**Background**

Guest houses and private homes want a small bench for the porch, the hall or a covered terrace. Two people sit on it to wait or to change their shoes, facing either way. We want to offer a backless wooden bench with a slatted seat and a rustic look, as if a country joiner had made it from what grew nearby.

**Goals**

- Seat two adults side by side, with at least 900 mm of full-depth seat.
- Carry 1,100 N from each sitter, wherever they sit, or one sitter's whole weight on any single spot. With both seated, it also takes a 300 N push along its length. Aim for a factor of 1.5 against breaking.
- Survive a 500 N foot on any part of the frame that a foot can reach.
- Stay upright when one person sits on the very edge.
- Let water and grit fall through the seat, with no gap wider than 35 mm, for comfort.
- Be light enough for one person to move: 14 kg at most.
- Show no brackets, plates or bolts.
- Need no yearly painting or varnishing.

**Constraints**

- Floor space: at most 1,350 x 450 mm.
- Seat height: 340 to 430 mm.
- Use under a roof, in damp air with some blown rain, on stone, tile or boards.
- On a flat floor, no foot stands more than 2 mm clear.
- It must pass the strength and stability tests of EN 581 and EN 12520.
- Volume: 300 a year.
- Making cost: at most €140 each, with no more than €2,000 spent on jigs and special tools for the whole model.

The choice of processes and suppliers is open.

# The design

## What two sitters ask of the wood

I design for these cases:

- **One slat:** 1,100 N at its middle.
- **One long side:** 1,100 N at the middle of one seat rail.
- **Both sitters:** 2,200 N, centred or on the same edge, with a 300 N push along the seat.
- **A foot:** 500 N on the lowest cross-piece.
- **The edge:** 1,100 N at the end of a slat, trying to tip the bench.

For young teak sapwood I allow 53 MPa at breaking.

## Choosing the layout

| Choice | Taken | Weighed against it | Why the other loses |
|---|---|---|---|
| Wood | Teak poles from plantation thinnings | Square stock from old teak; oak poles | Thick old teak strains the €140; oak shrinks more, which loosens round joints |
| Seat | Short slats across two long rails | Boards running the bench's length | Over 1,086 mm, a 50 mm board needs to be 32 mm thick for one sitter at a factor of 1.5 |
| Low tie | One stretcher between the end frames | A stretcher on each long side | Two more joints, and a fourth mortise in every leg |
| Joints | Blind round tenons | Bolts | Bolts show |

Each end is a closed frame of two legs and two end rails. Two long rails and a stretcher join the ends. The long rails and stretcher resist sway along the bench; the end frames resist it from front to back. No diagonal braces are needed.

## Thirteen slats and two short ones

The slats are 50 x 18 mm. With the rails 335 mm apart, one sitter gives 1,100 x 335 / 4 = 92 N m. Divided by 2,670 mm³, with the edges eased, that is 34.5 MPa, a factor of 1.54. At 15 mm thick the factor falls to 1.1.

Thirteen full slats at 81.5 mm pitch leave gaps of 31.5 mm. Twelve, spread over the same length, would leave nearly 39 mm. A shorter slat closes each end, between the legs. It is 14 mm thick and lies on a bed 12 mm above the end rail's axis, which just clears the rail's tenon. The bed for an 18 mm slat would cut into the tenon's root and leave a factor of about 1.15 with clamped ends. Whole, the tenon carries 83 N m against 1,100 x 281 x 4 / 27 = 46 N m, a factor of 1.8. The rail backs the thinner slat along its whole length.

The full slats lie across the rails' grain, so they are nailed and not glued, and can swell freely. An end slat runs with the grain of the rail below, so it can be glued as well.

## Three rails in a 60 mm leg

The long rail and the upper end rail meet each leg at almost the same height, because their slats must lie level. Their mortises cross inside the leg, so they must be staggered.

I set the long rail's tenon 12 mm below the rail's axis. Its 30 mm hole then spans 314 to 344 mm above the floor, and the end rail's 24 mm hole spans 347 to 371 mm. Three millimetres of wood remain between them. With the tenon on the axis, the holes would run into each other.

The legs rise past the seat to 410 mm. Cut off under the slats, at 367 mm, they would open the end rail's mortise.

A shoulder needs a flat seat, so each leg is spot-faced 3 mm deep at every rail. That flat is only 26 mm wide. The long rails are therefore shaved from 56 mm to 36 mm wide at the shoulder, which cuts the open wedge beside the leg from about 16 mm to 3 mm. They keep nearly all their depth, which leaves 19 mm of shoulder above the mortise's mouth.

## The joint that decides the strength

The long rail itself has plenty in hand: 1,100 x 1,086 / 4 = 299 N m, or 18 MPa. Its tenon is the critical place. At 29.8 mm diameter it carries 1.18 x π x 29.8³ / 32 x 53 MPa = 162 N m, where 1.18 is the allowance for a round section. A 25 mm drill would leave 94 N m.

With one sitter at mid-rail and perfectly stiff legs, the tenon sees 1,100 x 1,086 / 8 = 149 N m. Real legs give a little, and I estimate 105 N m. A third of the way along, stiff legs would give 177 N m; what real ones leave of that is still to be worked out.

The tenons go in 46 mm on the long rails, 36 mm on the end rails and 40 mm on the stretcher, each at least 1.5 diameters. Epoxy fills the 0.2 mm clearance. A nail driven into each tenon holds it if the glue cracks.

## A stretcher that looks grown

The stretcher bows 31 mm toward the back and is about 40 mm thick. A foot at its middle gives 500 x 1,084 / 4 = 136 N m, or 22 MPa. With fully clamped ends and the foot a third of the way along, the nearer tenon would see 500 x 1,084 x 4 / 27 = 80 N m against a capacity of 83 N m.

Bent branches that match are hard to buy, and teak steams badly, so the bow is routed from a plank. The tenons lie along the plank's grain.

## Making three hundred a year

The tooling limit rules out special machines. Stock drills, V-blocks and simple jigs do the work.

| Piece | Count | Material | Process | What it asks of the shape |
|---|---|---|---|---|
| Leg | 4, two of each hand | Teak pole | Sawn, ends eased on a lathe, drilled in V-blocks | Flat-bottomed holes of stock sizes |
| Long rail | 2 | Teak pole | Planed and tapered in V-blocks, tenons routed end on | Both tenons on one line, set from the flat |
| Upper end rail | 2 | Teak pole | Turned tenons, milled bed | Tenons on the pole's axis |
| Lower end rail | 2 | Teak pole | Turned tenons, one drilled mortise | Wood left behind the hole |
| Stretcher | 1 | Teak plank | Routed | Bow in one plane |
| Slat, end slat | 13 + 2 | Teak board | Planed, sawn, eased and drilled | One width for both; end slats planed thinner |

Bought parts are 58 ring-shank nails of 2 x 40 mm for the slats, 14 of 2.5 x 45 mm for the joints, and epoxy. The nails are stainless, since damp teak stains around plain steel. The wood is sanded and left bare.

## Putting it together

1. Degrease the tenons and dry-fit the frame. The stretcher stops on its mortise floors while the long rails stop on their shoulders, so trim it if it holds the shoulders open.
2. Glue the two end frames.
3. Glue the long rails and stretcher into one end frame, then press on the other.
4. Clamp the frame square on a flat table, drill pilots and drive the joint nails, turning it over for the two underneath. Use a punch in the upper end rails, where the recesses are 8 mm deep.
5. Nail the full slats. Glue and nail the end slats.
6. Sand, and check for rocking.

## Check against the brief

| Target | Verdict |
|---|---|
| Full-depth seat, 900 mm | Met: 1,028 mm |
| Two sitters, centred, with the push | Met by estimate if they sit apart: 95 N m at a long-rail tenon, factor 1.7. Close together at mid-length they load it more, and the thicker tenons must be sized for that |
| Two sitters on the same long edge | Missed: about 146 N m over the rail and 160 N m at the slats' ends, factor 1.0; a push at the same time would exceed the tenon's capacity. Before release the long rails need thicker tenons, and so thicker poles for rails and legs; their sizes must be worked out for a factor of 1.5 with the push, within the 14 kg |
| One sitter on any spot | Missed at the slats' ends: a long rail then takes 1,100 x 367.5 / 335 = 1,207 N and its tenon about 115 N m, factor 1.4. Over the rail 1.5 isn't shown: mid-length gives about that, but on an estimate. A slat has 1.54, and an upper end rail's tenon 1.8 in bending, even with fully clamped ends; its twist from a sitter on the end slat's outer edge, 1,100 x 23 mm = 25 N m, must be worked out. The thicker long-rail tenons that two sitters need must cure the slats' ends too |
| 500 N foot | To be tested: a stretcher tenon sees 80 N m at most, even with clamped ends, against 83 N m, but the bow adds some twist, and the lower end rails' tenons see about 8 MPa of shear, or 15 MPa with those clamped ends, so the twist must be worked out first. A foot on a lower end rail is no trouble: 21 N m against 83 N m |
| Tipping | Met: 1,100 N acts 8.5 mm outside the feet, 9 N m against 22 N m from the bench's weight |
| Gaps, 35 mm | Met: 31.5 mm at most |
| Mass, 14 kg | Met: 18.3 litres x 0.66 kg = about 12 kg |
| No brackets, plates or bolts | Met; small nail heads show |
| No yearly coating | Not shown for the poles: bare sapwood may rot in blown rain or on wet stone; a lasting treatment or heartwood must be chosen before release |
| Floor space | Met: 1,200 x 400 mm |
| Seat height | Met: 385 mm |
| Feet within 2 mm | To be tested on each bench |
| EN 581, EN 12520 | To be tested |
| €140, and €2,000 for tools | Not costed; thinnings, one slat width and stock drills serve it. Prices and hours per bench are needed, also to show that 300 a year can be made |

The model doesn't have the changes needed before release yet: it still has the thinner long-rail tenons and poles, and the poles are still bare sapwood.

These weak spots stay open:

- The long rail's mortise leaves a leg 48% of its section. Thicker tenons would take more, so the leg must be sized with them.
- If the glue fails, I estimate 7 to 10 MPa of bearing on the mortise wall with one sitter or two centred ones, about what teak takes across the grain. Two on the same edge would exceed it, so the new long-rail joint must be sized for failed glue too.
- Pole sapwood rots in the open, so the bench belongs under a roof.
- The legs and rails are straight; only the stretcher has a branch's curve. Whether that looks rustic enough has to be asked of the buyer.

design.py (build123d, millimetres) builds the pieces and their assembly, and ends with product, the parts list, where each made piece names the folder of its shop programs. Its other words: bodies: what moves as one, the first standing still; joins: how the copies of a body hold; order: each copy with the way it comes from, and how far; carries: the load of its use; yearly: how many are made in a year; spec: the ratings, loads, sizes and flows of such a product.

FILE: design.py
"""Rustic teak bench: a glued and pinned frame of round poles under a seat of nailed slats."""
from math import sqrt

from build123d import *


# Legs
LEG_D = 60  # legs and rails are straight, without the knots and crooks that differ from branch to branch
LEG_H = 410
SPAN_X, SPAN_Y = 1140, 335  # between leg centres
TOP_CHAMFER, FOOT_R = 3, 8

# Seat
SEAT_Z = 385
SLAT_W, SLAT_T = 50, 18
END_SLAT_T = 14  # thinner, so that its bed clears the end rail's tenons
SLAT_L, END_SLAT_L = 400, 264
SLATS, PITCH = 13, 81.5
CORNER_R, EDGE_R = 3, 2

# Rails
RAIL_D = 56
TAPER_X, TAPER_W = 330, 40  # a long rail's sides are shaved from here to this width at the leg; it keeps its depth
NOSE_L, NOSE_EASE = 4, 2  # its eased end
SHOULDER_R = 8  # an end rail's rounded end
LONG_BED, END_BED = 26, 12  # from a seat rail's axis up to its flat; the end slat lies on its whole width
LONG_Z, END_Z = SEAT_Z - SLAT_T - LONG_BED, SEAT_Z - END_SLAT_T - END_BED
LOW_Z = 100

# Stretcher: bow toward the back and diameter, at even steps from left to right
STRETCHER_ROWS = [(0, 35), (24, 40), (31, 41), (25, 40), (12, 40), (1, 39), (0, 34)]  # a grown bow, cut from a plank
POINT_L, POINT_D, POINT_GAP = 12, 28, 1  # its pointed shoulders stand just clear of the rails

# Blind round joints
LONG_JOINT, END_JOINT = (30, 50), (24, 40)  # drill and depth of the mortise; the stretcher's is the end rails'
LONG_DROP = 12  # a long rail's tenon lies below its axis, so that its mortise passes under the end rail's
SPOT_D, SPOT_DEPTH = RAIL_D + 1, 3  # a flat on the leg, on which a rail's shoulder seats
UPPER_SPOT_D, UPPER_SPOT_DROP = 44, 5  # an upper end rail's flat stops behind the end slat
GLUE_GAP, TIP_GAP = 0.2, 1  # off a tenon's diameter and length
COVE_R = 2  # a tenon's root and tip, and a mortise's mouth

# Slat nails; the pilots in the rails are drilled at assembly, through the slats' holes
NAIL_D, NAIL_L = 2, 40
NAIL_HEAD, NAIL_SINK_D = 3.4, 4
NAIL_SET = (NAIL_SINK_D - NAIL_HEAD) / 2  # heads lie just under the surface
NAIL_PAIR = [(5, 6), (-5, -6)]  # diagonally about the point where a slat crosses a long rail, alike on every slat
END_SLAT_NAILS = [(0, -55), (0, 0), (0, 55)]  # evenly along the middle

# Joint nails, one through each tenon; their pilots are drilled at assembly, in the cramped frame
PIN_D, PIN_L = 2.5, 45
PIN_HEAD, RECESS_D, RECESS_DEPTH = 4, 4.5, 2.5  # heads lie in drilled recesses
TOE_BACK, TOE_INWARD = 8, 8  # seat rails are skew-nailed at 45 degrees from behind the shoulder, end rails inward of their axis
TOE_SINK = 4  # an upper end rail's nails are sunk this much lower, so that they also go well into the long rail's tenon
PIN_OFF = 12  # the lower joints are nailed straight across, this far from the post's axis

X, Y = SPAN_X / 2, SPAN_Y / 2
SLAT_XS = [(i - (SLATS - 1) / 2) * PITCH for i in range(SLATS)]
SLAT_NAILS = [(side * x, side * (Y + y)) for side in (-1, 1) for x, y in NAIL_PAIR]
NAILS = [(at + x, y) for at in SLAT_XS for x, y in SLAT_NAILS] + [(at + x, y) for at in (-X, X) for x, y in END_SLAT_NAILS]


def tenon(span, post_d, joint, sunk=SPOT_DEPTH, tip_gap=TIP_GAP):
    """Radius, root and tip of a tenon, from the middle of a pole that spans two posts."""
    drill, depth = joint
    face = (span - post_d) / 2
    return (drill - GLUE_GAP) / 2, face + sunk, face + depth - tip_gap


LONG_TENON = tenon(SPAN_X, LEG_D, LONG_JOINT)
END_TENON = tenon(SPAN_Y, LEG_D, END_JOINT)
STRETCHER_TENON = tenon(SPAN_X, RAIL_D, END_JOINT, sunk=-POINT_GAP, tip_gap=0)  # it stops on the mortise's floor
END_BED_L = 2 * (END_TENON[1] + COVE_R)

# A leg's joints: height and diameter of the flat, height of the mortise
LONG_SEAT, UPPER_SEAT, LOWER_SEAT = (LONG_Z, SPOT_D, LONG_Z - LONG_DROP), (END_Z - UPPER_SPOT_DROP, UPPER_SPOT_D, END_Z), (LOW_Z, SPOT_D, LOW_Z)

# A long rail's sections: x, y and z of the centre, width, height
LONG_TAPER = [(TAPER_X, 0, 0, RAIL_D, RAIL_D), (LONG_TENON[1] - NOSE_L, 0, 0, TAPER_W, RAIL_D),
              (LONG_TENON[1], 0, -NOSE_EASE, TAPER_W - 2 * NOSE_EASE, RAIL_D - 2 * NOSE_EASE)]

# Where the joint nails enter each piece; Z points out of the wood
LONG_PINS = [Plane((side * (LONG_TENON[1] - TOE_BACK), 0, LONG_BED), z_dir=(-side, 0, 1)) for side in (-1, 1)]
UPPER_PINS = [Plane((side * (END_TENON[1] - TOE_BACK), TOE_INWARD, END_BED - TOE_SINK), z_dir=(-side, 0, 1)) for side in (-1, 1)]
LOWER_PINS = [Plane((0, PIN_OFF, -sqrt(RAIL_D ** 2 / 4 - PIN_OFF ** 2)), z_dir=(0, 0, -1))]
LEG_PINS = {hand: [Plane((hand * sqrt(LEG_D ** 2 / 4 - PIN_OFF ** 2), PIN_OFF, LOW_Z), z_dir=(hand, 0, 0))] for hand in (1, -1)}

LEFT_LEGS = [Location((-X, -Y, 0)), Location((X, Y, 0), 180)]
RIGHT_LEGS = [Location((X, -Y, 0)), Location((-X, Y, 0), 180)]
LONG_RAILS = [Location((0, side * Y, LONG_Z)) for side in (-1, 1)]
UPPER_RAILS, LOWER_RAILS = ([Location((side * X, 0, z), side * 90) for side in (-1, 1)] for z in (END_Z, LOW_Z))
PINNED = [(LONG_RAILS, LONG_PINS), (UPPER_RAILS, UPPER_PINS), (LOWER_RAILS, LOWER_PINS), (LEFT_LEGS, LEG_PINS[1]), (RIGHT_LEGS, LEG_PINS[-1])]
PINS = [place * pin.offset(-RECESS_DEPTH).location for places, pins in PINNED for place in places for pin in pins]


def mortise(joint, sunk):
    """A flat-bottomed hole down from the origin, with a rounded mouth that lies so far sunk."""
    r, depth = joint[0] / 2, joint[1]
    with BuildPart() as hole:
        with BuildSketch(Plane.XZ):
            with BuildLine():
                Polyline((r + COVE_R, -sunk), (r + COVE_R, 1), (0, 1), (0, -depth), (r, -depth), (r, -sunk - COVE_R))
                RadiusArc((r, -sunk - COVE_R), (r + COVE_R, -sunk), COVE_R)
            make_face()
        revolve(axis=Axis.Z)
    return hole.part


def tenon_waste(r, root, tip):
    """What is cut away round the tenons at both ends of a pole along X."""
    with BuildPart() as waste:
        with BuildSketch() as half:
            Polygon((root, r), (tip, r), (tip, 0), (tip + 1, 0), (tip + 1, RAIL_D), (root, RAIL_D), align=None)
            fillet([half.vertices().sort_by_distance((x, r))[0] for x in (root, tip)], COVE_R)
            mirror(about=Plane.YZ)
        revolve(axis=Axis.X)
    return waste.part


def recesses(pins):
    """Holes for the joint nails' heads, open to the outside."""
    with BuildPart() as holes:
        with Locations(*[pin.offset(-RECESS_DEPTH) for pin in pins]):
            Cylinder(RECESS_D / 2, 5 * RECESS_DEPTH, align=(Align.CENTER, Align.CENTER, Align.MIN))
    return holes.part


def leg(hand):
    """Left (hand 1) or right (-1) as seen from its own long side: mortises face +Y for the end rails, +X or -X for the long rail."""
    with BuildPart() as post:
        Cylinder(LEG_D / 2, LEG_H, rotation=(0, 0, -90), align=(Align.CENTER, Align.CENTER, Align.MIN))
        chamfer(post.edges().sort_by(Axis.Z)[-1], TOP_CHAMFER)
        fillet(post.edges().sort_by(Axis.Z)[0], FOOT_R)
        for way, joint, (spot_z, spot_d, z) in (((hand, 0, 0), LONG_JOINT, LONG_SEAT), ((0, 1, 0), END_JOINT, UPPER_SEAT), ((0, 1, 0), END_JOINT, LOWER_SEAT)):
            with Locations(Plane((0, 0, spot_z), z_dir=way).offset(LEG_D / 2)):
                Cylinder(spot_d / 2, 2 * SPOT_DEPTH, mode=Mode.SUBTRACT)
            hole = mortise(joint, SPOT_DEPTH)
            with Locations(Plane((0, 0, z), z_dir=way).offset(LEG_D / 2)):
                add(hole, mode=Mode.SUBTRACT)
        add(recesses(LEG_PINS[hand]), mode=Mode.SUBTRACT)
    return post.part


def make_left_leg():
    return leg(1)


def make_right_leg():
    return leg(-1)


def make_long_rail():
    r, root, tip = LONG_TENON
    with BuildPart() as rail:
        for x, y, z, width, height in LONG_TAPER:
            with BuildSketch(Plane((x, y, z), x_dir=(0, 0, 1), z_dir=(1, 0, 0))):
                Ellipse(height / 2, width / 2)
        loft(ruled=True)
        extrude(rail.faces().sort_by(Axis.X)[-1], tip - root)
        mirror(about=Plane.YZ)
        Cylinder(RAIL_D / 2, 2 * TAPER_X, rotation=(0, -90, 0))
        add(Pos(Z=-LONG_DROP) * tenon_waste(r, root, tip), mode=Mode.SUBTRACT)
        split(bisect_by=Plane.XY.offset(LONG_BED), keep=Keep.BOTTOM)
        add(recesses(LONG_PINS), mode=Mode.SUBTRACT)
    return rail.part


def end_rail():
    """A pole along X with a rounded shoulder and a tenon at each end."""
    r, root, tip = END_TENON
    with BuildPart() as rail:
        with BuildSketch() as half:
            Polygon((0, 0), (tip, 0), (tip, r), (root, r), (root, RAIL_D / 2), (0, RAIL_D / 2), align=None)
            for corner, radius in (((tip, r), COVE_R), ((root, r), COVE_R), ((root, RAIL_D / 2), SHOULDER_R)):
                fillet(half.vertices().sort_by_distance(corner)[0], radius)
            mirror(about=Plane.YZ)
        revolve(axis=Axis.X)
    return rail.part


def make_upper_end_rail():
    with BuildPart() as rail:
        add(end_rail())
        with BuildSketch(Plane.XY.offset(END_BED)):
            Rectangle(END_BED_L, RAIL_D)
        extrude(amount=RAIL_D / 2, mode=Mode.SUBTRACT)
        add(recesses(UPPER_PINS), mode=Mode.SUBTRACT)
    return rail.part


def make_lower_end_rail():
    hole = mortise(END_JOINT, 0)
    with BuildPart() as rail:
        add(end_rail())
        with Locations(Plane((0, RAIL_D / 2, 0), z_dir=(0, 1, 0))):
            add(hole, mode=Mode.SUBTRACT)
        add(recesses(LOWER_PINS), mode=Mode.SUBTRACT)
    return rail.part


def make_stretcher():
    r, root, tip = STRETCHER_TENON
    shoulder = root - POINT_L
    with BuildPart() as stretcher:
        for n, (bow, d) in enumerate(STRETCHER_ROWS):
            with BuildSketch(Plane.YZ.offset(shoulder * (2 * n / (len(STRETCHER_ROWS) - 1) - 1))):
                with Locations((bow, 0)):
                    Circle(d / 2)
        loft()
        for side, (_, d) in ((-1, STRETCHER_ROWS[0]), (1, STRETCHER_ROWS[-1])):
            with BuildSketch():
                Polygon(*[(side * x, y) for x, y in ((shoulder, 0), (tip, 0), (tip, POINT_D / 2), (root, POINT_D / 2), (shoulder, d / 2))], align=None)
            revolve(axis=Axis.X)
        add(tenon_waste(r, root, tip), mode=Mode.SUBTRACT)
    return stretcher.part


def board(length, nails, thickness=SLAT_T):
    """A slat along Y with eased corners and edges, and countersunk nail holes."""
    with BuildPart() as slat:
        with BuildSketch():
            RectangleRounded(SLAT_W, length, CORNER_R)
        extrude(amount=thickness)
        fillet(slat.edges().filter_by(Plane.XY), EDGE_R)
        with Locations(*[(x, y, thickness) for x, y in nails]):
            CounterSinkHole(NAIL_D / 2, NAIL_SINK_D / 2, counter_sink_angle=90)
    return slat.part


def make_slat():
    return board(SLAT_L, SLAT_NAILS)


def make_end_slat():
    return board(END_SLAT_L, END_SLAT_NAILS, END_SLAT_T)


def wire_nail(d, length, head_d):
    r, head = d / 2, head_d / 2
    with BuildPart() as nail:
        with BuildSketch(Plane.XZ):
            Polygon((0, 0), (0, -length), (r, 2 * d - length), (r, r - head), (head, 0), align=None)
        revolve(axis=Axis.Z)
    return nail.part


def make_nail():
    return wire_nail(NAIL_D, NAIL_L, NAIL_HEAD)


def make_joint_nail():
    return wire_nail(PIN_D, PIN_L, PIN_HEAD)


if __name__ == "__main__":
    left_leg, right_leg, long_rail = make_left_leg(), make_right_leg(), make_long_rail()
    upper_rail, lower_rail = make_upper_end_rail(), make_lower_end_rail()
    slat, end_slat, nail, joint_nail = make_slat(), make_end_slat(), make_nail(), make_joint_nail()
    assembly = Compound(children=[
        *[place * left_leg for place in LEFT_LEGS],  # Left leg
        *[place * right_leg for place in RIGHT_LEGS],  # Right leg
        *[place * long_rail for place in LONG_RAILS],  # Long rail
        *[place * upper_rail for place in UPPER_RAILS],  # Upper end rail
        *[place * lower_rail for place in LOWER_RAILS],  # Lower end rail
        Location((0, 0, LOW_Z)) * make_stretcher(),  # Stretcher-1
        *[place * joint_nail for place in PINS],  # Joint nail
        *[Location((x, 0, SEAT_Z - SLAT_T)) * slat for x in SLAT_XS],  # Slat
        *[Location((x, 0, SEAT_Z - END_SLAT_T)) * end_slat for x in (-X, X)],  # End slat
        *[Location((x, y, SEAT_Z - NAIL_SET)) * nail for x, y in NAILS],  # Nail
    ])

POLE, BOARD = "#f0c692 teak", "#ebb67e teak"  # sanded and left bare, for use under a roof: the poles are sapwood, the boards part heartwood
FINISHES = {"Left leg": POLE, "Right leg": POLE, "Long rail": POLE, "Upper end rail": POLE, "Lower end rail": POLE,
            "Stretcher": POLE, "Slat": BOARD, "End slat": BOARD}
STAINLESS = {"material": "stainless steel 304", "finish": "stainless steel"}
SITTER = 1100  # newtons; it seats two
ENDS = {1: ("Left leg-1", "Right leg-2"), 2: ("Right leg-1", "Left leg-2")}  # front and rear leg of each end frame

product = {
    "name": "Rustic slatted teak bench",
    "yearly": 300,
    "pieces": {
        **{name: {"folder": name.lower().replace(" ", "_"), "material": "teak", "finish": finish} for name, finish in FINISHES.items()},
        "Nail": {"bought": "ring-shank nail 2 x 40, stainless", **STAINLESS, "grams": 1},
        "Joint nail": {"bought": "ring-shank nail 2.5 x 45, stainless", **STAINLESS, "grams": 1.7},
    },
    "bodies": {"bench": []},
    "joins": [  # gap-filling epoxy on degreased faces
        *[[f"{rail} end rail-{n}", post, "glue"] for n, legs in ENDS.items() for post in legs for rail in ("Upper", "Lower")],
        *[[f"Long rail-{n}", post, "glue"] for legs in ENDS.values() for n, post in enumerate(legs, 1)],
        *[["Stretcher-1", f"Lower end rail-{n}", "glue"] for n in ENDS],
        *[[f"End slat-{n}", f"Upper end rail-{n}", "glue"] for n in ENDS],
    ],
    "order": [
        *[{"group": f"end frame {n}", "steps": [
            {"put": [front]},
            {"put": [f"Upper end rail-{n}", f"Lower end rail-{n}"], "from": [0, 1, 0], "travel": 50},
            {"put": [rear], "from": [0, 1, 0], "travel": 50},
        ]} for n, (front, rear) in ENDS.items()],
        {"put": ["@end frame 1"]},
        {"put": ["Long rail-1", "Long rail-2", "Stretcher-1"], "from": [1, 0, 0], "travel": 50},
        {"put": ["@end frame 2"], "from": [1, 0, 0], "travel": 50},
        *[{"put": [f"Joint nail-{n}"], "from": list(pin.z_axis.direction), "travel": 50} for n, pin in enumerate(PINS, 1)],
        {"put": [f"Slat-{n + 1}" for n in range(SLATS)] + ["End slat-1", "End slat-2"], "from": [0, 0, 1], "travel": 60},
        {"put": [f"Nail-{n + 1}" for n in range(len(NAILS))], "from": [0, 0, 1], "travel": 50},
    ],
    "carries": [{"on": [f"Slat-{n}" for n in sitter], "newtons": SITTER} for sitter in ((2, 3, 4, 5), (9, 10, 11, 12))],
    "spec": {"size": [SPAN_X + LEG_D, SLAT_L, LEG_H], "grams": 12000, "loads": [
        {"on": "Slat-7", "newtons": SITTER, "way": [0, 0, -1], "at": [0, 0, SEAT_Z]},  # all on one slat
        {"on": "Slat-7", "newtons": SITTER, "way": [0, 0, -1], "at": [0, -Y, SEAT_Z]},  # all on one rail
        {"on": "End slat-2", "newtons": SITTER, "way": [0, 0, -1], "at": [X + SLAT_W / 2 - EDGE_R, 0, SEAT_Z]},  # perched on the end
        {"on": "Left leg-1", "newtons": 300, "way": [1, 0, 0], "at": [-X, -Y, SEAT_Z]},  # a shove along the seat
        {"on": "Stretcher-1", "newtons": 500, "way": [0, 0, -1], "at": [0, STRETCHER_ROWS[3][0], LOW_Z + STRETCHER_ROWS[3][1] / 2]},  # a foot bears down
    ]},
}
